Subject: Camera hexacopter for our filming start-up

Hello,

We are two people starting an aerial filming service, and we need a first machine in our crew's hands this season. We expect to order one a year. It is a camera hexacopter, complete with whatever it takes off from and lands on. A helper is always at the launch spot.

It carries our action camera, 59 x 41 x 21 mm, and never more than 0.1 kg. The camera must come out by hand. With the camera level, we want no part of the machine in view up to 20 degrees above the horizon, in any direction. The camera has to turn round endlessly, look straight down and 50 degrees up, and keep the horizon level in 40 degree banks.

We own four-cell 14.8 V packs (3.3 Ah, 138 x 44 x 26 mm, 290 g, XT60 plugs) and would like to use them. Our field charging is planned round 340 W in the hover, for 12 minutes a flight. Full thrust should be at least twice the weight.

We launch from rough grass, in dry weather only. On the ground the camera should sit at least 250 mm up, and a hard landing may put 100 N on one side of the support. The aircraft must pass a 1,250 mm van opening with its propellers on. The support has to pack into 800 x 600 x 100 mm. Everything together should stay under 4 kg.

We will break arms. One person with hand tools should change one in the field within half an hour.

Control is on 2.4 GHz and our ground screen receives 1.3 GHz. The pilot needs his own forward picture, lights that tell nose from tail, and a way to stop the rotors both at the machine and from afar.

We can spend about €4,000 on the first one, without camera and packs.

Regards,
Marta

---

## What the brief comes down to

I allow 2.5 kg for the aircraft and 0.85 kg for its support, 3.35 kg together. Adding up the pieces without the leads gives an estimate of 2.86 + 0.79 = 3.65 kg, still to be weighed, so I use 2.86 kg for loads. The cases that size things are:

- full thrust, 14 N at each motor;
- everything hung below at full thrust: 84 N / 2.86 kg = 29 m/s², about 3 g;
- 100 N on one side of the support.

## Keeping the machine out of the picture

The camera head hangs under the hub as the lowest point. Its lens is about 300 mm below the blades and 520 mm inside their outer reach, so the view is clear to atan(300/520), about 30 degrees up. That leaves 10 degrees for the aircraft's lean; hanger posts of 55 mm instead of 105 would leave 5. On the nose, a 0.32 kg camera head 200 mm forward would need the packs 110 mm back, and the hub would block the rear view.

| Support | Result at the brief's limits | Choice |
|---|---|---|
| Four fixed legs | 530 mm long for 250 mm under the camera; 0.36 kg in 12 x 1.5 tube; always in view | no |
| Retracting legs | the same tube, plus drives | no |
| Separate launch stand | adds no weight and hides nothing in flight; needs an accurate landing | yes |

## A stand that folds

A rigid frame of this height, about 570 mm, doesn't pack into 100 mm. Two frames crossing like scissors do. Folded, they measure 684 x 497 x 36 mm. Open, their rails lie 377 mm apart and hold the arms' centre plane 574 mm up.

Each strut is 12 x 12 x 1.5 tube. With 50 N on its top, 189 mm out from the pivot, it bends by 9,430 N·mm. At the drilled section (1,144 mm⁴) that is 49 MPa. The 10 mm top rail, loaded in mid span, sees 100 x 461 / 4 = 11,500 N·mm, or 117 MPa. Were its ends held rigid, its tapped 8 mm spigots would take half that moment, at 135 MPa. The rail yields at 240 MPa, the strut at 170. Two cords between the foot rails stop the feet spreading. With 100 N on each rail, each cord pulls 2 x 50 x 189 / 274 = 69 N.

The arms rest in foam seats 1.5 mm deep, which stop the aircraft creeping while the rotors run up.

## Rotors inside 340 W

With motors on an 800 mm circle, neighbours are 400 mm apart. Propellers of 13 inches (330 mm) leave 70 mm between tips and sweep 1,130 mm. At 15 inches only 19 mm would remain. At 10 inches the ideal hover power rises by 30%.

Each rotor hovers at 4.7 N, with air passing at 4.7 m/s: 22 W ideal, 132 W for six. The 340 W budget therefore needs 39% overall efficiency, or 42% with the leads and a 100 g camera aboard. At 60% rotor efficiency and an estimated 3,900 rpm, a motor gives 0.09 N·m against 0.2 rated. Full thrust takes three times that, 0.27 against a peak of 0.3. The motors are bought direct-drive outrunners, each with two 5 x 11 x 5 bearings.

Two packs hold 6.6 Ah x 14.8 V x 80% = 78 Wh, or 13.8 minutes at 340 W. One pack, even with the lighter aircraft drawing 290 W, lasts 8 minutes.

## Arms that come out one at a time

Six 15 x 15 x 1 tubes lie between two 2 mm plates, each on two M3 bolts 38 mm apart. The supply lead's plug needs an 11 mm hole in the top wall, and a 12 mm tube would have 0.5 mm left beside it. That hole, 111 mm from the centre, is the weak section: 14 x 289 = 4,050 N·mm gives 32 MPa. A hard landing with 100 N on one arm, at the stand's rail, gives 100 x 114 = 11,400 N·mm and 90 MPa; the tube yields at 170. Flanged sleeves locate each arm and keep its bolt from crushing it. A 1 mm stay wire links the arm tips.

## A head that balances

Pan, roll and tilt each have a direct-drive motor with a hollow shaft. Gears would add play. Slots trim the balance, which is set for a 75 g camera.

| Axis | Range | Steady need with a 100 g camera | Rated torque |
|---|---|---|---|
| Pan | endless | 25 g, 33 mm off axis in a 40° bank: 0.005 N·m | 0.06 N·m |
| Roll | ±45° | 25 g, 22.5 mm off axis: 0.0055 N·m | 0.04 N·m |
| Tilt | 90° down, 60° up | 25 g, 1 mm off axis: under 0.001 N·m | 0.04 N·m |

Each motor has two ball bearings. Pins stop roll and tilt just past their ranges, which saves the leads. Four rubber balls between two thin plates carry the whole head. At 3 g each is pulled by 0.32 x 29 / 4 = 2.3 N. That their lips hold isn't shown: pull-out must be tested, and a safety cord, which the model lacks, drawn before release. A hook-and-loop strap holds the camera.

## Making one machine

At one a year and €4,000, moulds for a carbon frame are out. Stock tube, flat sheet and bought motors take their place.

| Pieces | Material | Process and what it asks |
|---|---|---|
| Arms, struts | 6063-T6 tube | sawn and jig-drilled; straight, with plain holes and a sawn slit in each arm's tip |
| Rails, sleeves, propeller washers, roll cap | 6061-T6 | turned; round, the roll cap's screw holes drilled afterwards |
| Propeller adapters | 7075-T6 | turned, then drilled on the mill |
| Hub, tray, damper and cradle plates | phenolic laminate | routed; flat, rounded inner corners |
| Motor plates | 6061-T6 sheet | laser-cut; flat |
| Pilot camera bracket | 5052-H32 sheet | laser-cut, two bends |
| Gimbal bars, brackets, side block | 6061-T6 | milled; the bars' bores reamed for the motors |
| Socket holders, antenna mounts | PA12 | printed from powder; no tool |
| Dome | PETG | vacuum-formed over one simple tool |
| Two circuit boards | FR4 | etched and assembled |
| Pads, rail covers | foam | cut |

## Leads, radio and stopping

A power board in the hub feeds six 30 A speed controllers, one on each arm, through XT30 plugs. Each has its own 30 A fuse on the board, above the motor's 20 A peak, so that a short stops one rotor; one fuse for all would drop the aircraft. The board also makes 5 V for flight control and 12 V for the gimbal, lights and video. Most leads along the arms run inside them, through grommets. Ten cores cross the pan axis in a twelve-way slip ring. Since it flies only in dry weather, the dome has open notches for leads and cooling air.

The 1.3 GHz transmitter has a low-pass filter to protect the 2.4 GHz control link. A satellite receiver with a compass stands on a 90 mm mast on the opposite arm, away from that transmitter and above the supply leads. A pilot's camera hangs under the nose arm. The tail light is red, the forward side lights white. All six motor signals pass one buffer, which a switch on the battery cage, the receiver's switched output or the helper's radio button shuts. The button is coded and guarded, and has its own 868 MHz receiver on the flight board.

## Assembly and an arm change

The stand is screwed together first. The power board goes on the upper plate, and the plates close over the battery socket holders. Each finished arm then slides in, is bolted and plugged in. Flight board, dome, gimbal, tray, packs and stay follow; propellers go on last.

To change an arm: pull both battery plugs, take off the dome, unplug the arm, slacken the stay and lift it from the slit in the tip, undo two bolts, lift out two sleeves and slide the arm out.

## Check against the brief

| Target | Verdict |
|---|---|
| Camera 0.1 kg, out by hand | met: 100 g needs at most 0.0055 of roll's 0.04 N·m, and one hook-and-loop strap frees it |
| Clear view to 20° up | met in a level hover, about 30°; missed when the aircraft leans more than 10° towards the view: is that enough for the buyer? |
| Endless pan, 90° down, 50° up, 40° bank | met one at a time: endless, 90°, 60°, 45°; with the camera looking sideways, a bank uses up part of the tilt range; ask the buyer whether both must work at once (130° down, 90° up) |
| 340 W, 12 minutes | to be tested; 13.8 minutes if the draw holds |
| Thrust twice the weight | 84 / 28.1 N = 3.0 by calculation; to be tested |
| Camera 250 mm up | met: 295 mm level, about 270 mm at full roll |
| 100 N on one side | met: 117 to 135 MPa in the rail against 240; 49 MPa in each strut, 99 MPa if one strut takes it all, against 170 |
| 1,250 mm opening | met, 1,130 mm |
| Packed 800 x 600 x 100 mm | met, 684 x 497 x 36 mm |
| Under 4 kg | 3.65 kg estimated without the leads, which add about 0.1 kg; to be weighed once the stand's rails are moved |
| Arm change in 30 minutes | hand tools only; time to be tested |
| Pilot's view, lights, two ways to stop | all drawn; that each way stops all six rotors is to be tested; the pilot stops the rotors from afar and the helper at the machine, by radio button, because a hand reaching for the switch would go under the turning blades |
| €4,000 | not costed; stock tube, flat plates and bought motors serve it, but parts, machining and assembly must be priced before release |
| Rough grass | not shown; the slope at which the loaded stand tips must be worked out, then tried on grass |
| This season | not shown; delivery times must be asked for, and the open tests planned |

The weak spots that remain:

- Nothing holds the aircraft to its stand. If it comes down more than 6 mm too far to its right, the video transmitter lands on a rail's foam, so a sure landing on the stand is missed, and still to be tested. Each rail must move outwards by the landing error, to be measured over a mark; the longer struts take up packing length. A landing elsewhere puts the camera head on the ground first, so the flight board must be set to stop the rotors when a descent ends in a jolt, not by its lean, which reaches 40° in flight; that no gust sets this off is to be tested.
- A blown arm fuse leaves five rotors; flight on five, which can't hold its heading as well, is to be tested. No fuse guards the leads between the packs and the power board, and only pulling both battery plugs isolates it. Fuses for each pack's leads, above its 61 A peak, must be worked out and drawn before release.
- If the radio is lost, the flight board must be set to bring it back by satellite receiver and compass and land it on a cleared spot; without them it could hold its height but would drift with the wind. Reception near the 1.3 GHz transmitter and the compass near the supply leads are to be tested.
- Tilted well up, the camera sees the blades; ask the buyer whether shots at 50° up can bear that.

Next:

1. Measure the landing error and draw the stand's rails further out, the camera head's safety cord and the packs' fuses, all of which the model below still lacks.
2. Hold its release until stopping, landing, flight on five rotors, radio loss and the damper balls' pull-out are tested and settled.
3. Get the buyer's answers on view and tilt.

design.py (build123d, millimetres) builds the pieces and their assembly, and ends with product, the parts list, where each made piece names the folder of its shop programs. Its other words: bodies: what moves as one, the first standing still; joins: how the copies of a body hold; joints: a tree, each at 0 in the pose drawn; after: joints that move first; holds_by: the pair that keeps a setting, or hand, or load; lifts_off: kept on by its weight, or free to be pulled out; lifted: off the floor for this move; stops: copies that meet at the end of a range; cables: drawn only; order: each copy with the way it comes from, and how far; show: about six seconds of the product at work; comes_out: pulls right out; slings: cloth or cord fast to two bodies; in_place: wound, tied or threaded where it sits; yearly: how many are made in a year; spec: the ratings, loads, sizes and flows of such a product; drives: what moves each axis; tools: tool points with their payload; balances: it walks, flies, swims or balances. Part 1 of 3:

FILE: design.py
"""Camera hexacopter with a three-axis gimbal, resting on its folding launch stand."""

from math import atan, cos, degrees, pi, radians, sin, sqrt, tan

from build123d import *


# The aircraft's sizes count from the hub's centre in the plane of the arms: +Y is the nose, +Z up.
M2_CLEAR, M25_CLEAR, M3_CLEAR, M4_CLEAR, M5_CLEAR = 2.2, 2.7, 3.2, 4.3, 5.3
PITCH = {2: 0.4, 2.5: 0.45, 3: 0.5, 4: 0.7, 5: 0.8, 6: 1.0}
LAMINATE, BOARD = 2, 1.6
LEAD_IN = 0.3

# Arms
ARM_ANGLES = [30 + 60 * k for k in range(6)]
ARM, ARM_WALL, ARM_ROOT, ARM_TIP = 15, 1, 45, 432
MOTOR_RADIUS = 400
ARM_BOLTS = (57, 95)
SLEEVE_D, SLEEVE_HOLE, SLEEVE_LENGTH = 5, 5.1, ARM - ARM_WALL
HUB_SLEEVE, SLEEVE_FLANGE, SLEEVE_NOSE = ARM - ARM_WALL + LAMINATE - 0.1, (8, 1), 0.4  # 0.1 short, so that its flange clamps the plate first
HUB_GROMMET_AT, ARM_GROMMET_AT, GROMMET_HOLE, GROMMET_BORE, GROMMET_LIP = 111, 252, 11, 8.4, (12.8, 1.2)  # the bare holes pass an XT30 plug
LEAD_HOLE_AT, LEAD_HOLE, LEAD_ARMS = 135, 8, (0, 1, 2, 4, 5)
KEY_HOLE = 6.5  # lets a motor screw's head through the arm's underside
STAY_AT, STAY_HOLE, STAY_D, TURNBUCKLE_AT, TURNBUCKLE_HALF, CRIMP = 422, 2, 1, 228, 52, 10
STAY_SLIT = 1.2  # the slackened stay lifts out of an arm's tip through it
ESC_AT, ESC = 302, (52, 20, 7)
MOTOR_CONNECTOR_AT, MOTOR_CONNECTOR, CONNECTOR_PITCH = 354, (24, 13.5, 5), 3.5  # MR30, plug and socket drawn as one
TIE_AT, TIE = 295, (3.6, 1)
STRIP, LED = (200, 8, 0.4), (5, 5, 1.4)
WHITE_FROM, WHITE_LEDS, RED_FROM, RED_LEDS = 186, 6, 160, 12  # the stand's rails cross the white strips between two lamps
MAST_AT, MAST_SCREWS, MAST_BLOCK, MAST_D, MAST_SOCKET, MAST_BORES = 175, 18, (28, 22, 20), 6, 14, (6.2, 8)
TRANSMITTER = (28, 22, 9)
FILTER = (20, 8, 7)  # taped to the arm's far side, in the aerial's lead
WHIP_AT, WHIP_TIE_AT, WHIP_D, WHIP_HOLDER, WHIP_BOSS = 124, 134, 5, (20, 19.4, 3), (10, 14)
SATELLITE_AT, SATELLITE_MAST, SATELLITE = 145, 90, (28, 28, 10)  # its mast stands in a whip holder too, and keeps the compass away from the supply leads
PILOT_AT, PILOT_BOLTS, PILOT_DROP, PILOT_CAMERA = 225, 12, 21, (32, 20, 32)
BRACKET_SHEET, BRACKET_WIDTH, BRACKET_RADIUS = 1.5, 20, 1.5

HUB_RADIUS, HUB_LOBE, HUB_LOBE_WIDTH = 87, 103, 32
HUB_WINDOW_AT, HUB_WINDOW, HUB_CENTRE_HOLE = 66, 24, 36
SOCKET_AT, SOCKET_SCREWS, SOCKET_BODY, SOCKET_PINS, PLUG_GRIP = 82, 25, (8.4, 16), 7.2, 0.04  # XT60 panel socket, at the hub's rim and facing out
SOCKET_FLANGE, SOCKET_MOUTH, SOCKET_CUPS, PLUG_BODY = 4, 11, 8, 9
SOCKET_TURNS, PLUS, MINUS = (0, 180), 1, -1  # the second socket, with its leads and pads, is the first one turned; minus lies at the bevelled end, as on every XT60
SOCKET_HOLDER, HOLDER_WALL, HOLDER_BOLTS, HOLDER_PILOT = (10, 52), 3, 42, 2.4
STACK_SQUARE, SPACER_D, SPACER, LONG_SPACER, BOBBIN, BOBBIN_THREAD = 45, 6, 5, 8, (8, 13), 4.2
RECEIVER, ALARM, RADIOS_AT = (20, 28, 10), (20, 22, 9), 57  # on the upper plate, left and right of the boards
HUB_TOP = ARM / 2 + LAMINATE
POWER_Z = HUB_TOP + SPACER
FLIGHT_Z = POWER_Z + BOARD + BOBBIN[1]

# Dome: a clear cap of a sphere over the boards
DOME_RADIUS, DOME_HEIGHT, DOME_WALL, DOME_FOOT = 83, 40, 1.2, 3  # inside; the foot's radius to the flange
DOME_NOTCH, DOME_NOTCH_AT = 14, 70  # one over each arm, for its leads and for cooling air
DOME_EARS, DOME_EAR, DOME_SCREWS_AT, DOME_HOLE = (60, 120, 240, 300), 12, 93, 3.6

# Circuit boards, with the places of their wire pads and sockets
POWER_BOARD_D, PACK_PADS_AT, PACK_PAD_PITCH, ESC_PADS_AT, POWER_SOCKETS_AT = 90, 30, 9, 37, 39
PACK_WIRE_HOLE, XT30_HOLE = 4.4, 1.9
XT30, XT30_PINS, XT30_BODY, XT30_NOSE, XT30_PLUG = (10.2, 5.2), 5, (4, 8), (8.8, 3.8, 6), 11  # Amass XT30, lying on the board
POWER_SOCKETS = {"light 1": 53, "pilot camera": 68, "flight": 110, "light 2": 126, "gimbal": 234, "light 3": 250, "transmitter": 290, "video": 305}  # degrees
FLIGHT_BOARD = 54
FLIGHT_OUTPUTS = [(22.5, 11), (7, 22.5), (-22.5, 11), (-22.5, -11), (10, -22.5), (22.5, -11)]
FLIGHT_SOCKETS = {"power": (-7, 22.5), "receiver": (-22.5, 0), "alarm": (22.5, 0), "gimbal": (0, -22.5), "stop": (-10, -22.5), "satellite": (-12, 12)}
BOARD_CORNER = 4
BAROMETER_AT, BAROMETER_FOAM = (14.5, 14), (8, 8, 5)
STOP_RECEIVER_AT, STOP_RECEIVER = (0, -10), (18, 12, 3)  # on the flight board, beside the buffer
FUSE_AT, FUSE = 25, (10, 3, 3)  # on the power board, one for each arm
# JST plugs: on each board, family and pole count keep the voltages apart. Leads that pass a small grommet end in SH, 5.7 across its corners at most
JST = {"SH": (1, 4.5), "GH": (1.25, 4.5), "PH": (2, 6), "XH": (2.5, 7)}  # pitch, height
POWER_PLUGS = {"light 1": "SH", "light 2": "SH", "light 3": "SH", "pilot camera": "SH", "transmitter": "SH", "video": "PH", "flight": "PH", "gimbal": "XH"}
FLIGHT_PLUGS = {"power": "PH", "receiver": "PH", "alarm": "GH", "gimbal": "PH", "stop": "SH", "satellite": "GH", "output": "PH"}

# Battery cage
POST_D, HANGER_POST_D, POST_THREAD, CAGE_POST, HANGER_POST = 6, 5, 8, 60, 105
CAGE_ARMS = (0, 2, 3, 5)
TRAY, TRAY_THICK, TRAY_CORNER, TRAY_BITE = (180, 112), 3, 8, (40, 18)
PACK, PACK_AT, PACK_PAD = (138, 26, 44), 35, (138, 26, 3)
STRAP_AT, STRAP, STRAP_SLOT = 54, (25, 1.5), (29, 4)
SWITCH_CASE, SWITCH_BUTTON, SWITCH_Z, SWITCH_TIES = (12, 20, 55), (11, 4), -39.5, (22, -2)  # the stop switch, tied along the left rear post
TRAY_Z = -HUB_TOP - CAGE_POST - TRAY_THICK
PACK_Z = TRAY_Z + TRAY_THICK + PACK_PAD[2]

# Rotors
MOTOR_D, MOTOR_HEIGHT, MOTOR_BASE, MOTOR_SHAFT, MOTOR_PLATE = 35, 36, 7, 5, (33, 2)
MOTOR_HOLES = [(-9.5, 0), (9.5, 0), (0, -12.5), (0, 12.5)]  # M3 on 19 and 25 centres
MOTOR_VENTS_AT, MOTOR_VENT = 12.5, 4
MOTOR_STATOR, MOTOR_STACK, MOTOR_BEARINGS = 28, (11, 26), (2, 23)
TEETH, POLES, AIR_GAP = 12, 14, 0.4
BELL_CIRCLE = 17
ADAPTER_FLANGE, ADAPTER_SHANK, ADAPTER_HEIGHT = (23, 6.5), (5.95, 10.5), 26.5
ADAPTER_PILOT, ADAPTER_COUNTERBORE, STUD, STUD_RELIEF = (3, 4), (4.8, 4), 6, (4.7, 2)  # the pilot's reamed and drilled depth
PROP_BORE, PROP_HOLES, DRIVE_PIN, PIN_SEAT = 6, (3.1, 12), (3, 10), 2.97  # the stock hub of a 13 x 5.5 propeller: bore 6, two holes for M3 on 12 centres
PROP_HUB, PROP_PITCH, PROP_WASHER, PROP_WASHER_RIM = (18, 6), 140, (17, 12, 4, 6.2), 2.5
BLADE = [(7, 11, 4.6, 8), (14, 13, 4.6, 20), (27, 20, 4.2, 31), (45, 28, 3.6), (66, 32, 3), (90, 30, 2.5), (115, 25, 2), (138, 19, 1.4), (155, 12.5, 1), (165, 5, 0.6)]  # radius, chord, thickness, angle at the root
PROP_ANGLES = [10, 35, 45, 15, -35, -15]
MOTOR_Z = ARM / 2 + MOTOR_PLATE[1]

# Gimbal; X is to the camera's right and Y along its view
HANGER_SQUARE, LEAD_WAY = 30.5, 8
DAMPER_PLATE, DAMPER_SHEET, DAMPER_WAIST, DAMPER_SCOOP = 76, 1.5, 54, 30
DAMPER_SQUARE, DAMPER_HOLE, DAMPER_BALL, DAMPER_GAP = 64, 6, 10, 7
DAMPER_LIP = (9.5, 7, 2)  # across its rim, across its tip, high: the whole gimbal hangs on these lips
CONTROLLER, CONTROLLER_AT, CONTROLLER_SCREWS, CONTROLLER_THREAD = (38, 22, 9), -29, (28, 6), 5.5  # behind the pan motor; its screws' spacing, and how far ahead of its middle
PAN_MOTOR, ROLL_MOTOR, TILT_MOTOR = (32, 21, 5, 25), (28, 21, 5, 19), (24, 23, 5, 16)  # diameter, length, base, bolt circle of the base
PAN_IRON, ROLL_IRON, TILT_IRON = 26, 22, 19  # the stators' diameters
ROTOR_CIRCLE, TILT_CIRCLE, MOTOR_PILOT, MOTOR_BORE, TILT_BORE, BELL_CAP = 19, 16, 1, 6, 4, 4
PAN_BELL_SIZES, ROLL_BELL_SIZES, TILT_BELL_SIZES = (10, 8.5, 12, 2, ROTOR_CIRCLE), (7, MOTOR_BORE, LEAD_WAY, 1, ROTOR_CIRCLE), (5, TILT_BORE, LEAD_WAY, 1, TILT_CIRCLE)  # shaft, its bore, pilot, chamfer, bolt circle
SLIP_RING, ENCODER_MAGNET, ENCODER_BOARD = (7.9, 19, 5), 2.7, 1.6  # case, its length, the rotor's stub
PAN_BASE_SIZES, ROLL_BASE_SIZES, TILT_BASE_SIZES = (15, 18, 6, 2, SLIP_RING[0]), (11, LEAD_WAY, MOTOR_PILOT, 2, MOTOR_BORE), (8, LEAD_WAY, MOTOR_PILOT, 2, TILT_BORE)  # bearings, pilot, its height, its end wall, its hole
BAR, BAR_HUB, BAR_NECK, BAR_OVERHANG = 4, 26, 20, 6
NECK, BRACKET, BRACKET_LENGTH, BRACKET_SCREWS, BRACKET_SEAT, BRACKET_CHANNEL = 16, 5, 42, 9, 1, (16, 16.2)
TILT_NECK, TILT_LENGTH, TILT_SCREWS, TILT_OVERHANG = 10, 51, 5, 4.5  # the slim arm from the roll motor round to the tilt motor
BRACKET_LEAD_AT, BRACKET_THREAD = 26, (6, 8)
LEAD_GROMMET, LEAD_BUSH = (LEAD_HOLE, 6.4, (10.5, 1)), (LEAD_WAY - 0.05, MOTOR_BORE, BRACKET - MOTOR_PILOT)
PAN_REACH, ROLL_REACH, PAN_TRAVEL, ROLL_TRAVEL = 55, 39.5, 4, 2  # to the middle of each motor bracket; the head balances about pan and roll in mid travel
PAN_CONNECTOR_AT, PAN_CONNECTOR = 26, (10, 16, 3)  # three JST SH pairs under the pan bar, drawn as one
STOP_AT, STOP_PIN, STOP_SHOULDERS, STOP_GROOVE = 17, (3, 30), (30, 20), (3.6, 2.5, 115, 275)
ROLL_CAP = (28, 12, 3)
CAMERA, LENS, LENS_AT = (59, 21, 41), (22, 9), (-14, 6)
CRADLE_LENGTH, CRADLE_WIDTH, CRADLE_LIP, SIDE_BLOCK, CAMERA_PLAY = 56, 26, 3, 7, 0.4
CAMERA_PAD, PAD_SQUEEZED = (42, 19, 1.5), 1  # foam on which the strap draws the camera down
CAMERA_STRAP, CAMERA_STRAP_AT = (10, 1), 39  # close beside the lens, which keeps the camera from sliding out
CRADLE_SCREWS, M2_THREAD, SIDE_SCREW_AT = 18, (5, 6.5), 4.5
CAMERA_PORT, CAMERA_PORT_AT = (18, 4), (17, 13)
COUNTERBORE, LEAD_GROOVE = (5.2, 3), (3.6, 3.5)
FEED_FROM, FEED_TO, FEED_CONNECTOR_AT, FEED_CONNECTOR = (-66, -62, -70), (-2, -48, -100), 34, (6.5, 4, 24)  # the red lead under the tray, and its connector
SENSOR, SENSOR_AT = (20, 16, 3.5), 22
PAN_AS_SET = -20
UPPER_DAMPER_Z = TRAY_Z - HANGER_POST - DAMPER_SHEET
LOWER_DAMPER_Z = UPPER_DAMPER_Z - DAMPER_GAP - DAMPER_SHEET
PAN_BAR_Z = LOWER_DAMPER_Z - PAN_MOTOR[1]
ROLL_Z = PAN_BAR_Z - BAR + BRACKET_SEAT - BRACKET_LENGTH
ROLL_BAR_Y = -PAN_REACH + BRACKET / 2 + ROLL_MOTOR[1]
TILT_Y = ROLL_BAR_Y + BAR + TILT_LENGTH
CRADLE_X = -ROLL_REACH + BRACKET / 2 + TILT_MOTOR[1]
CRADLE_HEIGHT = CAMERA[2]

# Stand
STRUT, STRUT_WALL, STRUT_HALF, STRUT_END, STRUT_ANGLE = 12, 1.5, 333, 9, 55.5
STAND_DEPTH, PIVOT_WASHER = 460, 1
RAIL_D, RAIL_SPIGOT, RAIL_SOCKET, RAIL_THREAD = 10, (8, 10.7), 8.2, (12, 15)
FOOT_RAIL_D = 6
FOOT_SOCKET, FOOT_THREAD, FOOT_WASHER = 6.2, (11.5, 14), (9, 0.8)
RAIL_FOAM, FOAM_SINK = (18, 420), 0.2
FOAM_SEAT = (15.4, 1.5)  # width and depth; the arms lie in these, so that the aircraft can't creep off while its rotors run up
CORD_D, CORD_AT = 3, 214
OUTER_Y, INNER_Y = (STAND_DEPTH + PIVOT_WASHER + STRUT) / 2, (STAND_DEPTH - PIVOT_WASHER - STRUT) / 2
LONG_RAIL, SHORT_RAIL = (2 * y + STRUT - 2 * STRUT_WALL for y in (OUTER_Y, INNER_Y))
RAIL_X, RAIL_RISE = STRUT_HALF * cos(radians(STRUT_ANGLE)), STRUT_HALF * sin(radians(STRUT_ANGLE))
PIVOT_Z = (STRUT_HALF + STRUT_END) * sin(radians(STRUT_ANGLE)) + STRUT / 2 * cos(radians(STRUT_ANGLE))
ARM_Z = PIVOT_Z + RAIL_RISE + RAIL_FOAM[0] / 2 - FOAM_SEAT[1] - FOAM_SINK + ARM / 2
HEADING = 3
FOLD = 2 * (90 - STRUT_ANGLE) - degrees(RAIL_FOAM[0] / STRUT_HALF)

ON_FLOOR = (Align.CENTER, Align.CENTER, Align.MIN)
HANGING = (Align.CENTER, Align.CENTER, Align.MAX)
SIDES = (-1, 1)


def polar(radius, angle):
    return radius * cos(radians(angle)), radius * sin(radians(angle))


def square(side):
    return [(x * side / 2, y * side / 2) for x, y in ((1, 1), (-1, 1), (-1, -1), (1, -1))]


def bolt_circle(diameter):
    return [polar(diameter / 2, 45 + 90 * k) for k in range(4)]


CAGE_POSTS = [polar(ARM_BOLTS[1], ARM_ANGLES[k]) for k in CAGE_ARMS]
DOME_SCREWS = [polar(DOME_SCREWS_AT, a) for a in DOME_EARS]
CONTROLLER_HOLES = [(s * CONTROLLER_SCREWS[0] / 2, CONTROLLER_SCREWS[1]) for s in SIDES]
HOLDER_HOLES = [(sx * (SOCKET_AT - SOCKET_HOLDER[0] / 2), sy * HOLDER_BOLTS / 2) for sx in SIDES for sy in SIDES]
DRIVE_PINS = [(s * PROP_HOLES[1] / 2, 0) for s in SIDES]
MAST_HOLES = [MAST_AT + s * MAST_SCREWS / 2 for s in SIDES]
PILOT_HOLES = [PILOT_AT + s * PILOT_BOLTS / 2 for s in SIDES]
CRADLE_HOLES = [(SIDE_SCREW_AT, s * CRADLE_SCREWS / 2) for s in SIDES]


def section(*points):
    """The half section (radius, height) of a round piece, to be revolved about Z."""
    with BuildSketch(Plane.XZ) as half:
        with BuildLine():
            Polyline(*points, close=True)
        make_face()
    return half.sketch


def drill_point(diameter):
    return diameter / 2 / tan(radians(59))


def tapped_hole(size, thread, drilled):
    """A blind tapped hole that runs down from the origin."""
    core = size - PITCH[size]
    with BuildPart(mode=Mode.PRIVATE) as hole:
        revolve(section((0, 0), (size / 2, 0), (size / 2, -thread), (core / 2, -thread), (core / 2, -drilled), (0, -drilled - drill_point(core))), Axis.Z)
    return hole.part


# ---------------------------------------------------------------- arms and hub
def arm_holes(through=()):
    """Distance from the hub's centre, and diameter in the top and in the bottom wall."""
    return sorted([*[(x, SLEEVE_HOLE, M3_CLEAR) for x in (*ARM_BOLTS, *through)], (HUB_GROMMET_AT, GROMMET_HOLE, 0), (ARM_GROMMET_AT, GROMMET_HOLE, 0), (LEAD_HOLE_AT, 0, LEAD_HOLE),
                   *[(MOTOR_RADIUS + x, M3_CLEAR, KEY_HOLE) for x, _ in MOTOR_HOLES[:2]]])


def square_tube(side, wall, start, end):
    """It lies along X, and the outer edges of its sawn ends are broken."""
    with BuildPart() as tube:
        with BuildSketch(Plane.YZ.offset(start)):
            Rectangle(side, side)
        extrude(amount=end - start)
        chamfer(tube.edges().filter_by(Axis.X, reverse=True), LEAD_IN)
        with BuildSketch(Plane.YZ.offset(start)):
            Rectangle(side - 2 * wall, side - 2 * wall)
        extrude(amount=end - start, mode=Mode.SUBTRACT)
    return tube.part


def make_arm(through=()):
    with BuildPart() as arm:
        add(square_tube(ARM, ARM_WALL, ARM_ROOT, ARM_TIP))
        for x, top, bottom in arm_holes(through):
            with Locations((x, 0)):
                if top:
                    Cylinder(top / 2, ARM, align=ON_FLOOR, mode=Mode.SUBTRACT)
                if bottom:
                    Cylinder(bottom / 2, ARM, align=HANGING, mode=Mode.SUBTRACT)
        with Locations((STAY_AT, 0)):
            Cylinder(STAY_HOLE / 2, 2 * ARM, rotation=(90, 0, 0), mode=Mode.SUBTRACT)
            Box(ARM_TIP - STAY_AT, ARM, STAY_SLIT, align=(Align.MIN, Align.CENTER, Align.CENTER), mode=Mode.SUBTRACT)
    return arm.part


def make_nose_arm():
    return make_arm(PILOT_HOLES)


def make_antenna_arm():
    return make_arm(MAST_HOLES)


def make_bush(diameter, bore, length):
    with BuildPart() as bush:
        Cylinder(diameter / 2, length, align=ON_FLOOR)
        chamfer(bush.edges().filter_by(GeomType.CIRCLE), LEAD_IN)
        Hole(bore / 2)
    return bush.part


def hub_sleeve_outline():
    """(radius, height) from the nose up to the flange's top; the flange's underside is z = 0."""
    r, (flange, high) = SLEEVE_D / 2, SLEEVE_FLANGE
    return [(r - SLEEVE_NOSE, -HUB_SLEEVE), (r, SLEEVE_NOSE - HUB_SLEEVE), (r, 0), (flange / 2, 0), (flange / 2, high)]


def make_hub_sleeve():
    """Dowels an arm to the upper hub plate, leads the bolt in and keeps it from crushing the tube."""
    bore, high = M3_CLEAR / 2, SLEEVE_FLANGE[1]
    with BuildPart() as sleeve:
        revolve(section((bore, -HUB_SLEEVE), *hub_sleeve_outline(), (bore + LEAD_IN, high), (bore, high - LEAD_IN)), Axis.Z)
    return sleeve.part


def dome_ears():
    with BuildSketch() as ears:
        with Locations(*[Rot(0, 0, a) * Pos(DOME_SCREWS_AT - DOME_EAR / 2, 0) for a in DOME_EARS]):
            SlotCenterToCenter(DOME_EAR, DOME_EAR)
    return ears.sketch


def hub_outline(arm_hole, windows, ears=False):
    with BuildSketch() as outline:
        Circle(HUB_RADIUS)
        with PolarLocations(HUB_LOBE / 2, 6, ARM_ANGLES[0]):
            Rectangle(HUB_LOBE, HUB_LOBE_WIDTH)
        fillet(outline.vertices().filter_by(lambda v: Vector(v).length > HUB_LOBE), 7)
        fillet(outline.vertices().filter_by(lambda v: abs(Vector(v).length - HUB_RADIUS) < 0.01), 12)
        if ears:
            add(dome_ears())
            fillet(ear_roots(outline), 4)
            with Locations(*DOME_SCREWS):
                Circle(M3_CLEAR / 2, mode=Mode.SUBTRACT)
        Circle(HUB_CENTRE_HOLE / 2, mode=Mode.SUBTRACT)
        with Locations(*[polar(HUB_WINDOW_AT, a) for a in windows]):
            Circle(HUB_WINDOW / 2, mode=Mode.SUBTRACT)
        with Locations(*[polar(r, a) for r in ARM_BOLTS for a in ARM_ANGLES]):
            Circle(arm_hole / 2, mode=Mode.SUBTRACT)
        with Locations(*square(STACK_SQUARE), *HOLDER_HOLES):  # in the lower plate the first four are ways for the key
            Circle(M3_CLEAR / 2, mode=Mode.SUBTRACT)
    return outline.sketch


def ear_roots(outline):
    return outline.vertices().filter_by(lambda v: abs(Vector(v).length - HUB_RADIUS) < 0.01 and any((Vector(v) - Vector(screw)).length < DOME_EAR for screw in DOME_SCREWS))


def make_upper_hub_plate():
    with BuildPart() as plate:
        with BuildSketch():
            add(hub_outline(SLEEVE_HOLE, DOME_EARS, ears=True))
            with GridLocations(2 * (PACK_PADS_AT + 1), 0, 2, 1):  # the battery leads rise here
                SlotCenterToCenter(PACK_PAD_PITCH, 9, rotation=90, mode=Mode.SUBTRACT)
        extrude(amount=LAMINATE)
    return plate.part


def make_lower_hub_plate():
    with BuildPart() as plate:
        extrude(hub_outline(M3_CLEAR, (*DOME_EARS, *SOCKET_TURNS)), LAMINATE)
    return plate.part


def make_socket_holder():
    """Carries a battery socket on its face at x = 0, and spaces the hub plates while the arms slide in."""
    (deep, wide), behind = SOCKET_HOLDER, (Align.MAX, Align.CENTER, Align.CENTER)
    with BuildPart() as holder:
        Box(deep, wide, ARM, align=behind)
        fillet(holder.edges().filter_by(Axis.Z), 2)
        with Locations((-HOLDER_WALL, 0)):  # the solder cups stand free here, over the lower plate's window
            Box(deep, SOCKET_BODY[1] + 0.4, ARM, align=behind, mode=Mode.SUBTRACT)
        with BuildSketch(Plane.YZ):
            RectangleRounded(SOCKET_BODY[1] + 0.4, SOCKET_BODY[0] + 0.4, 2)
            with GridLocations(SOCKET_SCREWS, 0, 2, 1):
                Circle(HOLDER_PILOT / 2)
        extrude(amount=-deep, mode=Mode.SUBTRACT)
        with Locations((-deep / 2, 0, ARM / 2)), GridLocations(0, HOLDER_BOLTS, 1, 2):
            CounterSinkHole(1.7, 2.2, counter_sink_angle=90)
    return holder.part


def dome_form(reach, wall=0):
    """All that lies under the dome's inner skin, or with wall under its outer one, out to reach and down to 10 under the flange."""
    sphere = (DOME_RADIUS ** 2 + DOME_HEIGHT ** 2) / (2 * DOME_HEIGHT)
    centre, skin = DOME_HEIGHT - sphere, sphere + wall
    foot = sqrt(skin ** 2 - (wall - centre) ** 2)
    with BuildPart() as form:
        with BuildSketch(Plane.XZ) as half:
            with BuildLine():
                RadiusArc((0, DOME_HEIGHT + wall), (foot, wall), skin)
                Polyline((foot, wall), (reach, wall), (reach, -10), (0, -10), (0, DOME_HEIGHT + wall))
            make_face()
            fillet(half.vertices().filter_by(lambda v: abs(v.X - foot) < 0.01), DOME_FOOT - wall)
        revolve(axis=Axis.Z)
    return form.part


def dome_trim():
    """The line along which the formed sheet is cut, seen from above."""
    with BuildSketch() as trim:
        Circle(HUB_RADIUS)
        add(dome_ears())
        fillet(ear_roots(trim), 4)
        with PolarLocations(DOME_NOTCH_AT, 6, ARM_ANGLES[0]):
            RectangleRounded(HUB_RADIUS, DOME_NOTCH, 4, align=(Align.MIN, Align.CENTER), mode=Mode.SUBTRACT)
    return trim.sketch


def make_dome():
    with BuildPart() as dome:
        add(dome_form(HUB_LOBE, DOME_WALL))
        add(dome_form(HUB_LOBE + 1), mode=Mode.SUBTRACT)
        extrude(dome_trim(), 2 * DOME_HEIGHT, both=True, mode=Mode.INTERSECT)
        with Locations(*DOME_SCREWS):
            Hole(DOME_HOLE / 2)
    return dome.part


def make_power_board():
    with BuildPart() as board:
        Cylinder(POWER_BOARD_D / 2, BOARD, align=ON_FLOOR)
        with Locations(*square(STACK_SQUARE)):
            Hole(M3_CLEAR / 2)
        with GridLocations(2 * PACK_PADS_AT, PACK_PAD_PITCH, 2, 2):
            Hole(PACK_WIRE_HOLE / 2)
        with PolarLocations(ESC_PADS_AT, 6, ARM_ANGLES[0]), GridLocations(0, XT30_PINS, 1, 2):
            Hole(XT30_HOLE / 2)
    return board.part


def make_flight_board():
    with BuildPart() as board:
        with BuildSketch():
            RectangleRounded(FLIGHT_BOARD, FLIGHT_BOARD, BOARD_CORNER)
        extrude(amount=BOARD)
        with Locations(*square(STACK_SQUARE)):
            Hole(M3_CLEAR / 2)
    return board.part


def make_battery_tray():
    with BuildPart() as tray:
        with BuildSketch() as outline:
            Rectangle(*TRAY)
            with GridLocations(TRAY[0] + 2 * (TRAY_BITE[0] - TRAY_BITE[1]), 0, 2, 1):  # room for the fingers and the battery leads
                Circle(TRAY_BITE[0], mode=Mode.SUBTRACT)
            fillet(outline.vertices(), TRAY_CORNER)
            with GridLocations(2 * STRAP_AT, 2 * PACK_AT, 2, 2), GridLocations(0, PACK[1] + STRAP_SLOT[1], 1, 2):
                SlotOverall(*STRAP_SLOT, mode=Mode.SUBTRACT)
            with Locations(*CAGE_POSTS, *square(HANGER_SQUARE)):
                Circle(M3_CLEAR / 2, mode=Mode.SUBTRACT)
        extrude(amount=TRAY_THICK)
    return tray.part


def make_battery_pad():
    with BuildPart() as pad:
        with BuildSketch():
            RectangleRounded(*PACK_PAD[:2], 3)
        extrude(amount=PACK_PAD[2])
    return pad.part


def make_barometer_foam():
    """Open cells pass the air's pressure and keep off the propellers' draught."""
    with BuildPart() as foam:
        with BuildSketch():
            RectangleRounded(*BAROMETER_FOAM[:2], 1)
        extrude(amount=BAROMETER_FOAM[2])
    return foam.part


def make_antenna_mount():
    with BuildPart() as mount:
        Box(*MAST_BLOCK, align=ON_FLOOR)
        fillet(mount.edges().filter_by(Axis.Z), 3)
        chamfer(mount.edges().group_by(Axis.Z)[-1], 1)
        with Locations((0, 0, MAST_BLOCK[2])):
            CounterSinkHole(MAST_D / 2 + 0.1, MAST_D / 2 + 0.6, MAST_SOCKET, 90)
            with GridLocations(MAST_SCREWS, 0, 2, 1):
                CounterBoreHole(1.7, MAST_BORES[0] / 2, MAST_BORES[1])
        with Locations(Plane.XZ * Pos(0, MAST_BLOCK[2] - MAST_SOCKET + 3)):  # the aerial's lead
            Cylinder(2, MAST_BLOCK[1], align=HANGING, mode=Mode.SUBTRACT)
    return mount.part


def make_whip_holder():
    length, width, roof = WHIP_HOLDER
    with BuildPart() as holder:
        with BuildSketch(Plane.YZ.offset(-WHIP_BOSS[0] / 2 - 0.5)) as saddle:
            with Locations((0, roof)):
                Rectangle(width, roof + 8, align=(Align.CENTER, Align.MAX))
            fillet(saddle.vertices().group_by(Axis.Y)[-1], 2)
            Rectangle(ARM + 0.4, ARM, align=(Align.CENTER, Align.MAX), mode=Mode.SUBTRACT)
        extrude(amount=length)
        Cylinder(WHIP_BOSS[0] / 2, WHIP_BOSS[1], align=ON_FLOOR)
        with Locations((0, 0, WHIP_BOSS[1])):
            CounterSinkHole(WHIP_D / 2 + 0.1, WHIP_D / 2 + 0.6, WHIP_BOSS[1] - roof, 90)
        with Locations(Plane.XZ * Pos(0, roof + 4)):  # the aerial's lead
            Cylinder(1.5, WHIP_BOSS[0], align=ON_FLOOR, mode=Mode.SUBTRACT)
    return holder.part


def make_pilot_bracket():
    """A U that hangs from z = 0, with the camera's pivot between its cheeks."""
    inside, depth = PILOT_CAMERA[0], PILOT_DROP + BRACKET_WIDTH / 2
    with BuildPart() as bracket:
        with BuildSketch(Plane.YZ) as bent:
            Rectangle(inside + 2 * BRACKET_SHEET, depth, align=(Align.CENTER, Align.MAX))
            fillet(bent.vertices().group_by(Axis.Y)[-1], BRACKET_RADIUS + BRACKET_SHEET)
            with Locations((0, -BRACKET_SHEET)):
                RectangleRounded(inside, 2 * depth, BRACKET_RADIUS, align=(Align.CENTER, Align.MAX), mode=Mode.SUBTRACT)
        extrude(amount=BRACKET_WIDTH / 2, both=True)
        with BuildSketch(Plane.XZ):
            SlotCenterToCenter(2 * PILOT_DROP, BRACKET_WIDTH, rotation=90)
            with Locations((0, -PILOT_DROP)):
                Circle(M2_CLEAR / 2, mode=Mode.SUBTRACT)
        extrude(amount=inside, both=True, mode=Mode.INTERSECT)
        with GridLocations(PILOT_BOLTS, 0, 2, 1):
            Hole(M3_CLEAR / 2)
    return bracket.part


# ---------------------------------------------------------------- rotors
def make_motor_plate():
    with BuildPart() as plate:
        Cylinder(MOTOR_PLATE[0] / 2, MOTOR_PLATE[1], align=ON_FLOOR)
        Hole(4.5)  # room for the shaft's circlip
        with Locations(*MOTOR_HOLES):
            Hole(M3_CLEAR / 2)
        with PolarLocations(MOTOR_VENTS_AT, 4, 45):  # under the motor's air inlets
            Hole(MOTOR_VENT / 2)
    return plate.part


def adapter_outline():
    """(radius, height) from the stud's tip down to the flange's rim."""
    (flange, flange_z), (shank, shank_z), (relief, relief_length) = ADAPTER_FLANGE, ADAPTER_SHANK, STUD_RELIEF
    return [(STUD / 2 - 0.8, ADAPTER_HEIGHT), (STUD / 2, ADAPTER_HEIGHT - 0.8), (STUD / 2, shank_z + relief_length), (relief / 2, shank_z + relief_length), (relief / 2, shank_z),
            (shank / 2, shank_z), (shank / 2, flange_z), (flange / 2 - LEAD_IN, flange_z), (flange / 2, flange_z - LEAD_IN), (flange / 2, 0)]


def make_prop_adapter():
    reamed, drilled = ADAPTER_PILOT
    bore, drill = MOTOR_SHAFT / 2, MOTOR_SHAFT / 2 - 0.1
    with BuildPart() as adapter:
        revolve(section((0, ADAPTER_HEIGHT), *adapter_outline(), (bore + LEAD_IN, 0), (bore, LEAD_IN), (bore, reamed), (drill, reamed), (drill, drilled), (0, drilled + drill_point(2 * drill))), Axis.Z)
        with Locations((0, 0, ADAPTER_FLANGE[1])), Locations(*bolt_circle(BELL_CIRCLE)):
            CounterBoreHole(M25_CLEAR / 2, ADAPTER_COUNTERBORE[0] / 2, ADAPTER_COUNTERBORE[1])
        with Locations((0, 0, ADAPTER_FLANGE[1])), Locations(*DRIVE_PINS):  # two pins drive the propeller
            CounterSinkHole(PIN_SEAT / 2, PIN_SEAT / 2 + LEAD_IN, counter_sink_angle=90)
    return adapter.part


def make_prop_washer():
    wide, narrow, height, bore = PROP_WASHER
    with BuildPart() as washer:
        revolve(section((bore / 2, 0), (wide / 2, 0), (wide / 2, PROP_WASHER_RIM), (narrow / 2, height), (bore / 2, height)), Axis.Z)
    return washer.part


def aerofoil(radius, chord, thickness, angle=None):
    """A blade's section, with the leading edge at +Y; outside the root it follows the pitch helix."""
    angle = angle or degrees(atan(PROP_PITCH / (2 * pi * radius)))
    camber = 0.035 * chord * (radius > 20)
    stations = [(0.9, 0.17), (0.6, 0.4), (0.3, 0.5), (0.08, 0.33)]
    side = lambda up: [((0.45 - u) * chord, 4 * camber * u * (1 - u) - camber / 2 + up * t * thickness) for u, t in stations]
    tail = [(-0.55 * chord, -camber / 2 + up * 0.06 * thickness) for up in (1, -1)]
    with BuildSketch(Plane.YZ.offset(radius).rotated((angle, 0, 0))) as foil:
        with BuildLine():
            Spline(tail[0], *side(1), (0.45 * chord, -camber / 2), *side(-1)[::-1], tail[1])
            Line(tail[1], tail[0])
        make_face()
    return foil.sketch.face()


def make_propeller(left_hand=False):
    with BuildPart() as propeller:
        blade = loft([aerofoil(*row) for row in BLADE])
        add(blade, rotation=(0, 0, 180))
        Cylinder(PROP_HUB[0] / 2, PROP_HUB[1])
        with BuildSketch():
            Circle(PROP_BORE / 2)
            with Locations(*DRIVE_PINS):
                Circle(PROP_HOLES[0] / 2)
        extrude(amount=PROP_HUB[1], both=True, mode=Mode.SUBTRACT)
        if left_hand:
            mirror(about=Plane.XZ, mode=Mode.REPLACE)
    return propeller.part


def make_stator(diameter, bore, z0, z1):
    with BuildPart() as stator:
        with BuildSketch(Plane.XY.offset(z0)):
            Circle(diameter / 2)
            Circle(diameter / 2 - 0.8, mode=Mode.SUBTRACT)
            with PolarLocations(diameter / 2, TEETH, 180 / TEETH):
                Rectangle(3, 1.4, mode=Mode.SUBTRACT)
            with PolarLocations((diameter + bore) / 4, TEETH):
                Rectangle((diameter - bore) / 2 - 1, diameter / 14)
            Circle(bore / 2 + 1.2)
            Circle(bore / 2, mode=Mode.SUBTRACT)
        extrude(amount=z1 - z0)
    return stator.part


def make_winding(diameter, bore, z0, z1, head):
    inner, outer = bore / 2 + 1.4, diameter / 2 - 1.3
    with BuildPart() as winding:
        with BuildSketch(Plane.XY.offset(z0 - head)):
            with PolarLocations(0, TEETH):
                Polygon((inner, -0.24 * inner), (outer, -0.22 * outer), (outer, 0.22 * outer), (inner, 0.24 * inner), align=None)
        extrude(amount=z1 - z0 + 2 * head)
        with BuildSketch(Plane.XY.offset(z0 - head)):  # the wires from coil to coil
            Circle(inner + 1.2)
            Circle(inner - 0.4, mode=Mode.SUBTRACT)
        extrude(amount=head / 2)
        with Locations((0, 0, z0)), PolarLocations(diameter / 4, TEETH):
            Box(diameter / 2, diameter / 14, z1 - z0, align=ON_FLOOR, mode=Mode.SUBTRACT)
    return winding.part


def make_magnet_ring(diameter, stator, z0, z1, stack):
    with BuildPart() as ring:
        with BuildSketch(Plane.XY.offset(z0)):
            Circle(diameter / 2)
            Circle(diameter / 2 - 1.2, mode=Mode.SUBTRACT)
        extrude(amount=z1 - z0)
        with BuildSketch(Plane.XY.offset(stack[0])):
            with PolarLocations(stator / 2 + AIR_GAP, POLES):
                Rectangle((diameter - stator) / 2 - AIR_GAP - 0.8, stator / 6, align=(Align.MIN, Align.CENTER))
        extrude(amount=stack[1] - stack[0])
    return ring.part


def make_motor_base():
    low, high = MOTOR_BEARINGS
    rim = MOTOR_D / 2 - 0.2
    with BuildPart() as base:
        revolve(section((5.5, 0), (rim - 2.3, 0), (rim - 0.6, 2), (rim, 4.5), (rim, MOTOR_BASE), (7, MOTOR_BASE), (7, high + 5), (5.5, high + 5), (5.5, high), (4.6, high), (4.6, low + 5), (5.5, low + 5)), Axis.Z)
        with Locations(*MOTOR_HOLES):
            Hole(1.5)
        with Locations((0, 0, MOTOR_BASE)), PolarLocations(MOTOR_VENTS_AT, 4, 45):  # cooling air comes in here
            Hole(MOTOR_VENT / 2)
    return base.part


def make_motor_cap():
    rim, shoulder = MOTOR_D / 2, MOTOR_HEIGHT - 6.5
    with BuildPart() as cap:
        revolve(section((2.5, MOTOR_BEARINGS[1] + 5), (3.4, MOTOR_BEARINGS[1] + 5), (3.4, shoulder + 1.5), (rim - 3.5, shoulder + 1.5), (rim - 2, shoulder), (rim, shoulder), (rim - 0.3, shoulder + 1.5),
                        (rim - 2.5, shoulder + 4.3), (ADAPTER_FLANGE[0] / 2, MOTOR_HEIGHT), (2.5, MOTOR_HEIGHT)), Axis.Z)
        with Locations(*bolt_circle(BELL_CIRCLE)):
            Hole(1.25)
        with PolarLocations(13.6, 8, 22.5):
            Hole(1.7)
    return cap.part


def make_motor_shaft():
    """With the circlip under the lower bearing; its end centres the adapter."""
    r, clip, end = MOTOR_SHAFT / 2, MOTOR_BEARINGS[0] - 0.1, MOTOR_HEIGHT + 2.5
    with BuildPart() as shaft:
        revolve(section((0, 0.3), (r, 0.3), (r, clip - 0.7), (3.6, clip - 0.7), (3.6, clip), (r, clip), (r, MOTOR_HEIGHT), (r - 0.02, MOTOR_HEIGHT), (r - 0.02, end - 0.4), (r - 0.4, end), (0, end)), Axis.Z)
    return shaft.part


def make_bearing(bore, outside, width):
    r, R, race = bore / 2, outside / 2, (outside - bore) / 7
    with BuildPart() as bearing:
        revolve(section((r, 0), (r + race, 0), (r + race, 0.3), (R - race, 0.3), (R - race, 0), (R, 0), (R, width), (R - race, width), (R - race, width - 0.3), (r + race, width - 0.3), (r + race, width), (r, width)), Axis.Z)
    return bearing.part


# ---------------------------------------------------------------- gimbal
def make_gimbal_motor_base(motor, sizes):
    (diameter, length, base, circle), (bearing, pilot_d, high, wall, hole) = motor, sizes
    pilot, seat, tube = pilot_d / 2 - 0.02, bearing / 2, length - 4.5
    with BuildPart() as stator:
        revolve(section((hole / 2, -high), (pilot - LEAD_IN, -high), (pilot, LEAD_IN - high), (pilot, 0), (diameter / 2 - 0.6, 0), (diameter / 2, 0.6), (diameter / 2, base), (seat + 0.8, base),
                        (seat + 0.8, tube), (seat, tube), (seat, tube - 3), (seat - 0.7, tube - 3), (seat - 0.7, 5), (seat, 5), (seat, wall - high), (hole / 2, wall - high)), Axis.Z)
        with Locations((0, 0, base)), Locations(*bolt_circle(circle)):
            Hole(1.25, base)
    return stator.part


def make_gimbal_motor_bell(motor, sizes):
    """The bell's cap with its hollow shaft."""
    (diameter, length, _, _), (shaft_d, bore_d, pilot_d, edge, circle) = motor, sizes
    pilot, shaft, bore, cap = pilot_d / 2 - 0.02, shaft_d / 2, bore_d / 2, length - BELL_CAP
    with BuildPart() as bell:
        revolve(section((bore, 1.2), (shaft + 0.7, 1.2), (shaft + 0.7, 1.9), (shaft, 1.9), (shaft, cap - 0.4), (shaft + 0.6, cap - 0.4), (shaft + 0.6, cap), (diameter / 2, cap), (diameter / 2, length - edge),
                        (diameter / 2 - edge, length), (pilot, length), (pilot, length + MOTOR_PILOT - LEAD_IN), (pilot - LEAD_IN, length + MOTOR_PILOT), (bore, length + MOTOR_PILOT)), Axis.Z)
        with Locations(*bolt_circle(circle)):
            Hole(1.25)
    return bell.part


def gimbal_motor(motor, iron, base_sizes, bell_sizes):
    """Base, stator, winding, bell, magnet ring and bearing."""
    (diameter, length, base, _), bearing = motor, base_sizes[0]
    tube, stack = bearing + 1.6, (base + 1.8, length - 5.8)
    return (make_gimbal_motor_base(motor, base_sizes), make_stator(iron, tube, *stack), make_winding(iron, tube, *stack, 1.2),
            make_gimbal_motor_bell(motor, bell_sizes), make_magnet_ring(diameter, iron, base + 0.5, length - BELL_CAP, stack), make_bearing(bell_sizes[0], bearing, 3))


def make_slip_ring_rotor():
    """It comes out of the capsule at z = 0, and its collar turns with the pan motor's hollow shaft."""
    stub, collar = SLIP_RING[2] / 2, PAN_BELL_SIZES[1] / 2
    end = PAN_BASE_SIZES[2] + PAN_MOTOR[1] + MOTOR_PILOT - SLIP_RING[1]
    with BuildPart() as rotor:
        revolve(section((0, 0), (stub, 0), (stub, end - 2), (collar, end - 2), (collar, end), (0, end)), Axis.Z)
    return rotor.part


def make_damper_plate():
    """A thin cross with a damper in each tip. The upper one takes the hanger's screws, the lower one the pan motor's and the controller's; the spare holes let the key through."""
    with BuildPart() as plate:
        with BuildSketch() as outline:
            Rectangle(DAMPER_PLATE, DAMPER_PLATE)
            with PolarLocations(DAMPER_WAIST / 2 + DAMPER_SCOOP, 4):
                Circle(DAMPER_SCOOP, mode=Mode.SUBTRACT)
            fillet(outline.vertices(), (DAMPER_PLATE - DAMPER_SQUARE) / 2)
            Circle(PAN_BASE_SIZES[1] / 2, mode=Mode.SUBTRACT)
            with Locations(*square(DAMPER_SQUARE)):
                Circle(DAMPER_HOLE / 2, mode=Mode.SUBTRACT)
            with Locations(*square(HANGER_SQUARE)):
                Circle(M3_CLEAR / 2, mode=Mode.SUBTRACT)
            with Locations(*bolt_circle(PAN_MOTOR[3])):
                Circle(M25_CLEAR / 2, mode=Mode.SUBTRACT)
            with Locations((0, CONTROLLER_AT)), Locations(*CONTROLLER_HOLES):
                Circle(M2_CLEAR / 2, mode=Mode.SUBTRACT)
        extrude(amount=DAMPER_SHEET)
    return plate.part


def link_outline(hub, neck, length, corner=0):
    """A round hub with a neck along +X."""
    with BuildSketch() as outline:
        Circle(hub / 2)
        Rectangle(length, neck, align=(Align.MIN, Align.CENTER))
        fillet(outline.vertices().filter_by(lambda v: abs(Vector(v).length - hub / 2) < 0.01 and abs(abs(v.Y) - neck / 2) < 0.01), 4)
        if corner:
            fillet(outline.vertices().filter_by(lambda v: abs(v.X - length) < 0.01), corner)
    return outline.sketch


def balance_slots(reach, apart, travel, width):
    with BuildSketch() as slots:
        with Locations((reach, 0)), GridLocations(0, apart, 1, 2):
            SlotCenterToCenter(travel, width)
    return slots.sketch


def pan_slots():
    return balance_slots(PAN_REACH, BRACKET_SCREWS, PAN_TRAVEL, M25_CLEAR)


def roll_slots():
    return balance_slots(ROLL_REACH, TILT_SCREWS, ROLL_TRAVEL, M2_CLEAR)


def bracket_channel():
    with BuildSketch() as channel:  # open at the bar's end: the roll motor's bracket slides in it for balance
        with Locations((PAN_REACH + BAR_OVERHANG, 0)):
            RectangleRounded(2 * BRACKET_CHANNEL[0], BRACKET_CHANNEL[1], 3)
    return channel.sketch


def make_pan_bar():
    pilot = PAN_BELL_SIZES[2] / 2
    with BuildPart() as bar:
        extrude(link_outline(BAR_HUB, BAR_NECK, PAN_REACH + BAR_OVERHANG, corner=1), BAR)
        with Locations(Plane.YX, Plane.XY.offset(BAR)):
            CounterSinkHole(pilot, pilot + LEAD_IN, counter_sink_angle=90)
        with Locations(*bolt_circle(ROTOR_CIRCLE)):
            Hole(M25_CLEAR / 2)
        extrude(Pos(0, 0, BAR) * bracket_channel(), -BRACKET_SEAT, mode=Mode.SUBTRACT)
        extrude(pan_slots(), BAR, mode=Mode.SUBTRACT)
    return bar.part


def make_roll_bar():
    """The shoulders beside its hub meet the stop pin."""
    long, wide = STOP_SHOULDERS
    with BuildPart() as bar:
        with BuildSketch() as outline:
            Rectangle(long, wide)
            Rectangle(ROLL_REACH + TILT_OVERHANG, TILT_NECK, align=(Align.MIN, Align.CENTER))
            fillet(outline.vertices().filter_by(lambda v: abs(v.Y) > TILT_NECK / 2 + 0.01 or v.X > long), 1)
            fillet(outline.vertices().filter_by(lambda v: abs(v.X - long / 2) < 0.01 and abs(v.Y) < TILT_NECK / 2 + 0.01), 2.6)
            Circle(BAR_HUB / 2)
            fillet(outline.vertices().filter_by(lambda v: abs(Vector(v).length - BAR_HUB / 2) < 0.01), 4)
            add(roll_slots(), mode=Mode.SUBTRACT)
        extrude(amount=BAR)
        with Locations(Plane.YX):
            CounterSinkHole(LEAD_WAY / 2, LEAD_WAY / 2 + LEAD_IN, counter_sink_angle=90)
        with Locations(*bolt_circle(ROTOR_CIRCLE)):
            Hole(M25_CLEAR / 2)
    return bar.part


def make_bracket(motor, neck, length, screws, size, thread):
    """Carries a motor on its head and a stop pin beside it; two screws hold it by its end."""
    with BuildPart() as bracket:
        extrude(link_outline(motor[0], neck, length), BRACKET)
        with Locations((0, 0, BRACKET)):
            CounterSinkHole(LEAD_WAY / 2, LEAD_WAY / 2 + LEAD_IN, counter_sink_angle=90)
            with Locations((STOP_AT, 0)):
                CounterSinkHole(PIN_SEAT / 2, PIN_SEAT / 2 + LEAD_IN, counter_sink_angle=90)
        with Locations(*bolt_circle(motor[3])):
            Hole(M25_CLEAR / 2)
        with Locations(*[Pos(length, s * screws / 2, BRACKET / 2) * Rot(0, 90, 0) for s in SIDES]):
            add(tapped_hole(size, *thread), mode=Mode.SUBTRACT)
    return bracket.part


def make_motor_bracket():
    with BuildPart() as bracket:
        add(make_bracket(ROLL_MOTOR, NECK, BRACKET_LENGTH, BRACKET_SCREWS, 2.5, BRACKET_THREAD))
        with Locations((BRACKET_LEAD_AT, 0, BRACKET)):
            CounterSinkHole(LEAD_HOLE / 2, LEAD_HOLE / 2 + LEAD_IN, counter_sink_angle=90)
    return bracket.part


def make_tilt_bracket():
    return make_bracket(TILT_MOTOR, TILT_NECK, TILT_LENGTH, TILT_SCREWS, 2, M2_THREAD)


def make_roll_cap():
    with BuildPart() as cap:
        add(make_bush(*ROLL_CAP))
        with Locations(*bolt_circle(ROLL_MOTOR[3])):
            Hole(M25_CLEAR / 2)
    return cap.part


def stop_groove():
    width, _, start, end = STOP_GROOVE
    with BuildSketch() as groove:
        SlotArc(Edge.make_circle(STOP_AT, start_angle=start, end_angle=end), width)
    return groove.sketch


def lead_groove():
    with BuildSketch() as groove:
        with Locations((0, -CAMERA[2] / 3)):
            SlotCenterToCenter(CAMERA[2] * 2 / 3, LEAD_GROOVE[0], rotation=90)
    return groove.sketch


def make_side_block():
    """A channel that takes the camera's left end between its lips; the cradle's plate is screwed to its -Y face."""
    with BuildPart() as block:
        Box(CRADLE_WIDTH, CRADLE_HEIGHT, SIDE_BLOCK + CRADLE_LIP, align=ON_FLOOR)
        with Locations((0, 0, SIDE_BLOCK)):
            Box(CAMERA[1] + CAMERA_PLAY, CRADLE_HEIGHT, CRADLE_LIP, align=ON_FLOOR, mode=Mode.SUBTRACT)
        with Locations(*[Pos(x, -CRADLE_HEIGHT / 2, z) * Rot(90, 0, 0) for z, x in CRADLE_HOLES]):
            add(tapped_hole(2, *M2_THREAD), mode=Mode.SUBTRACT)
        with Locations(Plane.YX):
            CounterSinkHole(LEAD_WAY / 2, LEAD_WAY / 2 + LEAD_IN, counter_sink_angle=90)
        with Locations((0, 0, SIDE_BLOCK)), Locations(*bolt_circle(TILT_CIRCLE)):
            CounterBoreHole(M25_CLEAR / 2, COUNTERBORE[0] / 2, COUNTERBORE[1])
        extrude(stop_groove(), STOP_GROOVE[1], dir=(0, 0, 1), mode=Mode.SUBTRACT)
        extrude(Pos(0, 0, SIDE_BLOCK) * lead_groove(), LEAD_GROOVE[1], dir=(0, 0, -1), mode=Mode.SUBTRACT)
    return block.part


def make_camera_pad():
    with BuildPart() as pad:
        with BuildSketch():
            RectangleRounded(*CAMERA_PAD[:2], 2)
        extrude(amount=CAMERA_PAD[2])
    return pad.part


def make_cradle_plate():
    with BuildPart() as plate:
        with BuildSketch():
            RectangleRounded(CRADLE_LENGTH, CRADLE_WIDTH, 1.5, align=(Align.MIN, Align.CENTER))
            with Locations(*CRADLE_HOLES):
                Circle(M2_CLEAR / 2, mode=Mode.SUBTRACT)
            with Locations((SIDE_BLOCK - 1, 0)):  # the sensor's lead
                Circle(MOTOR_BORE / 2, mode=Mode.SUBTRACT)
            with Locations((CAMERA_STRAP_AT, 0)), GridLocations(0, CAMERA[1] + CRADLE_WIDTH, 1, 2):  # notches keep the strap in its place
                RectangleRounded(CAMERA_STRAP[0] + 4, CRADLE_WIDTH, 2, mode=Mode.SUBTRACT)
        extrude(amount=LAMINATE)
    return plate.part


# ---------------------------------------------------------------- stand
def strut_holes():
    """Place along the strut, the screw's hole, and the rail's socket in the inner wall: foot, pivot, top."""
    return [(-STRUT_HALF, M4_CLEAR, FOOT_SOCKET), (0, M5_CLEAR, 0), (STRUT_HALF, M5_CLEAR, RAIL_SOCKET)]


def make_strut():
    """The rails come in through its +Z face."""
    with BuildPart() as strut:
        add(square_tube(STRUT, STRUT_WALL, -STRUT_HALF - STRUT_END, STRUT_HALF + STRUT_END))
        for x, screw, socket in strut_holes():
            with Locations((x, 0)):
                Hole(screw / 2)
                if socket:
                    Cylinder(socket / 2, STRUT, align=ON_FLOOR, mode=Mode.SUBTRACT)
    return strut.part


def rail_end(length):
    """(radius, height) from the end face to the full bar."""
    spigot, reach = RAIL_SPIGOT
    return [(spigot / 2 - 0.5, length / 2), (spigot / 2, length / 2 - 0.5), (spigot / 2, length / 2 - reach), (RAIL_D / 2 - LEAD_IN, length / 2 - reach), (RAIL_D / 2, length / 2 - reach - LEAD_IN)]

def make_rail(length):
    with BuildPart() as rail:
        revolve(section((0, length / 2), *rail_end(length), *[(r, -z) for r, z in rail_end(length)[::-1]], (0, -length / 2)), Axis.Z)
        with Locations(*[Rot(turn, 0, 0) * Pos(0, 0, length / 2) for turn in (0, 180)]):
            add(tapped_hole(5, *RAIL_THREAD), mode=Mode.SUBTRACT)
    return rail.part


def make_long_rail():
    return make_rail(LONG_RAIL)


def make_short_rail():
    return make_rail(SHORT_RAIL)


def foam_seats():
    """Where and at what angle two arms cross a top rail that lies along X."""
    return [Pos(RAIL_X * tan(radians(a)), 0) * Rot(0, 0, a - 90) for a in (HEADING + s * ARM_ANGLES[0] for s in SIDES)]


def make_rail_foam():
    (diameter, length), (wide, deep) = RAIL_FOAM, FOAM_SEAT
    with BuildPart() as foam:
        with BuildSketch(Plane.YZ):
            Circle(diameter / 2)
            Circle(RAIL_D / 2, mode=Mode.SUBTRACT)
        extrude(amount=length / 2, both=True)
        with BuildSketch(Plane.XY.offset(diameter / 2)):
            with Locations(*foam_seats()):
                Rectangle(2 * diameter, wide)
        extrude(amount=-deep, mode=Mode.SUBTRACT)
    return foam.part


def make_foot_rail(length):
    with BuildPart() as rail:
        Cylinder(FOOT_RAIL_D / 2, length)
        chamfer(rail.edges().filter_by(GeomType.CIRCLE), LEAD_IN)
        with Locations(*[Rot(turn, 0, 0) * Pos(0, 0, length / 2) for turn in (0, 180)]):
            add(tapped_hole(4, *FOOT_THREAD), mode=Mode.SUBTRACT)
    return rail.part


def make_long_foot_rail():
    return make_foot_rail(LONG_RAIL)


def make_short_foot_rail():
    return make_foot_rail(SHORT_RAIL)


# ---------------------------------------------------------------- bought parts
def make_tube(diameter, bore, length, align=ON_FLOOR):
    with BuildPart() as tube:
        Cylinder(diameter / 2, length, align=align)
        Hole(bore / 2)
    return tube.part


def make_post(diameter, length):
    with BuildPart() as post:
        Cylinder(diameter / 2, length, align=ON_FLOOR)
        chamfer(post.edges().filter_by(GeomType.CIRCLE), LEAD_IN)
        with Locations(Pos(0, 0, length), Rot(180, 0, 0)):
            add(tapped_hole(3, POST_THREAD, POST_THREAD + 2), mode=Mode.SUBTRACT)
    return post.part


def make_case(size, radius):
    with BuildPart() as case:
        Box(*size, align=ON_FLOOR)
        fillet(case.edges(), radius)
    return case.part


def make_screw(size, length, button=False):
    """ISO 7380 button head, or ISO 4762 cap head."""
    head, height, key = {2.5: (4.7, 1.4, 1.5), 3: (5.7, 1.65, 2), 4: (7.6, 2.2, 2.5), 5: (9.5, 2.75, 3)}[size] if button else {2: (3.8, 2, 1.5), 2.5: (4.5, 2.5, 2), 3: (5.5, 3, 2.5), 5: (8.5, 5, 4)}[size]
    r, R, tip = size / 2, head / 2, 0.12 * size
    top = [(R, 0.15 * height), (0.9 * R, 0.4 * height), (0.7 * R, 0.74 * height), (0.42 * R, height)] if button else [(R, 0.9 * height), (R - 0.1 * height, height)]
    with BuildPart() as screw:
        revolve(section((0, -length), (r - tip, -length), (r, tip - length), (r, 0), (R, 0), *top, (0, height)), Axis.Z)
        with BuildSketch(Plane.XY.offset(height)):
            RegularPolygon(key / 2, 6, major_radius=False)
        extrude(amount=-0.55 * height, mode=Mode.SUBTRACT)
    return screw.part


def make_lock_nut(size):
    flats, hexagon, height = {3: (5.5, 2.4, 4), 5: (8, 4.7, 6.2), 6: (10, 5.2, 7)}[size]
    with BuildPart() as nut:
        with BuildSketch():
            RegularPolygon(flats / 2, 6, major_radius=False)
        extrude(amount=hexagon)
        with Locations((0, 0, hexagon)):
            Cone(0.47 * flats, 0.4 * flats, height - hexagon, align=ON_FLOOR)
        Hole(size / 2)
    return nut.part


def make_grommet(grip, hole_d=GROMMET_HOLE, bore_d=GROMMET_BORE, lips=GROMMET_LIP):
    (lip, high), hole, bore = lips, hole_d / 2, bore_d / 2
    with BuildPart() as grommet:
        revolve(section((bore, -high), (lip / 2 - 0.7, -high), (lip / 2, -0.3), (lip / 2, 0), (hole, 0), (hole, grip), (lip / 2, grip), (lip / 2, grip + 0.3), (lip / 2 - 0.7, grip + high), (bore, grip + high)), Axis.Z)
    return grommet.part


def make_tie(width, top, side):
    """Drawn tight round the arm and what lies on it: that is width wide, and straight from side up to top."""
    bottom = -ARM / 2 - STRIP[2]
    with BuildPart() as tie:
        with BuildSketch(Plane.YZ):
            inside = Polygon((-ARM / 2, bottom), (ARM / 2, bottom), (width / 2, side), (width / 2, top), (-width / 2, top), (-width / 2, side), align=None)
            offset(amount=TIE[1])
            with Locations((0, top + TIE[1])):
                Rectangle(5, 3, align=(Align.CENTER, Align.MIN))
            add(inside, mode=Mode.SUBTRACT)
        extrude(amount=TIE[0] / 2, both=True)
    return tie.part


def make_light_strip(leds):
    with BuildPart() as strip:
        Box(*STRIP, align=HANGING)
        with Locations((0, 0, -STRIP[2])), GridLocations(STRIP[0] / leds, 0, leds, 1):
            Box(*LED, align=HANGING)
    return strip.part


def make_stop_switch():
    """Its back lies on the post at x = 0; the button latches when it is pushed."""
    with BuildPart() as switch:
        Box(*SWITCH_CASE, align=(Align.MIN, Align.CENTER, Align.CENTER))
        fillet(switch.edges().filter_by(Axis.X), 2)
        with Locations(Plane.YZ.offset(SWITCH_CASE[0]) * Pos(0, sum(SWITCH_TIES) / 2)):
            Cylinder(SWITCH_BUTTON[0] / 2, SWITCH_BUTTON[1], align=ON_FLOOR)
        fillet(switch.edges().group_by(Axis.X)[-1], 1)
    return switch.part


def make_switch_tie():
    """Drawn tight round the post and the switch's case."""
    deep, wide, _ = SWITCH_CASE
    with BuildSketch() as inside:
        Rectangle(deep, wide, align=(Align.MIN, Align.CENTER))
        with Locations((-POST_D / 2, 0)):
            Circle(POST_D / 2)
        Polygon((0, -wide / 2), (0, wide / 2), *[(u - POST_D / 2, v) for u, v in (polar(POST_D / 2, a) for a in (150, 210))], align=None)
    with BuildPart() as tie:
        with BuildSketch():
            offset(inside.sketch, TIE[1])
            with Locations((deep / 2, -wide / 2 - TIE[1])):
                Rectangle(5, 3, align=(Align.CENTER, Align.MAX))
            add(inside.sketch, mode=Mode.SUBTRACT)
        extrude(amount=TIE[0] / 2, both=True)
    return tie.part
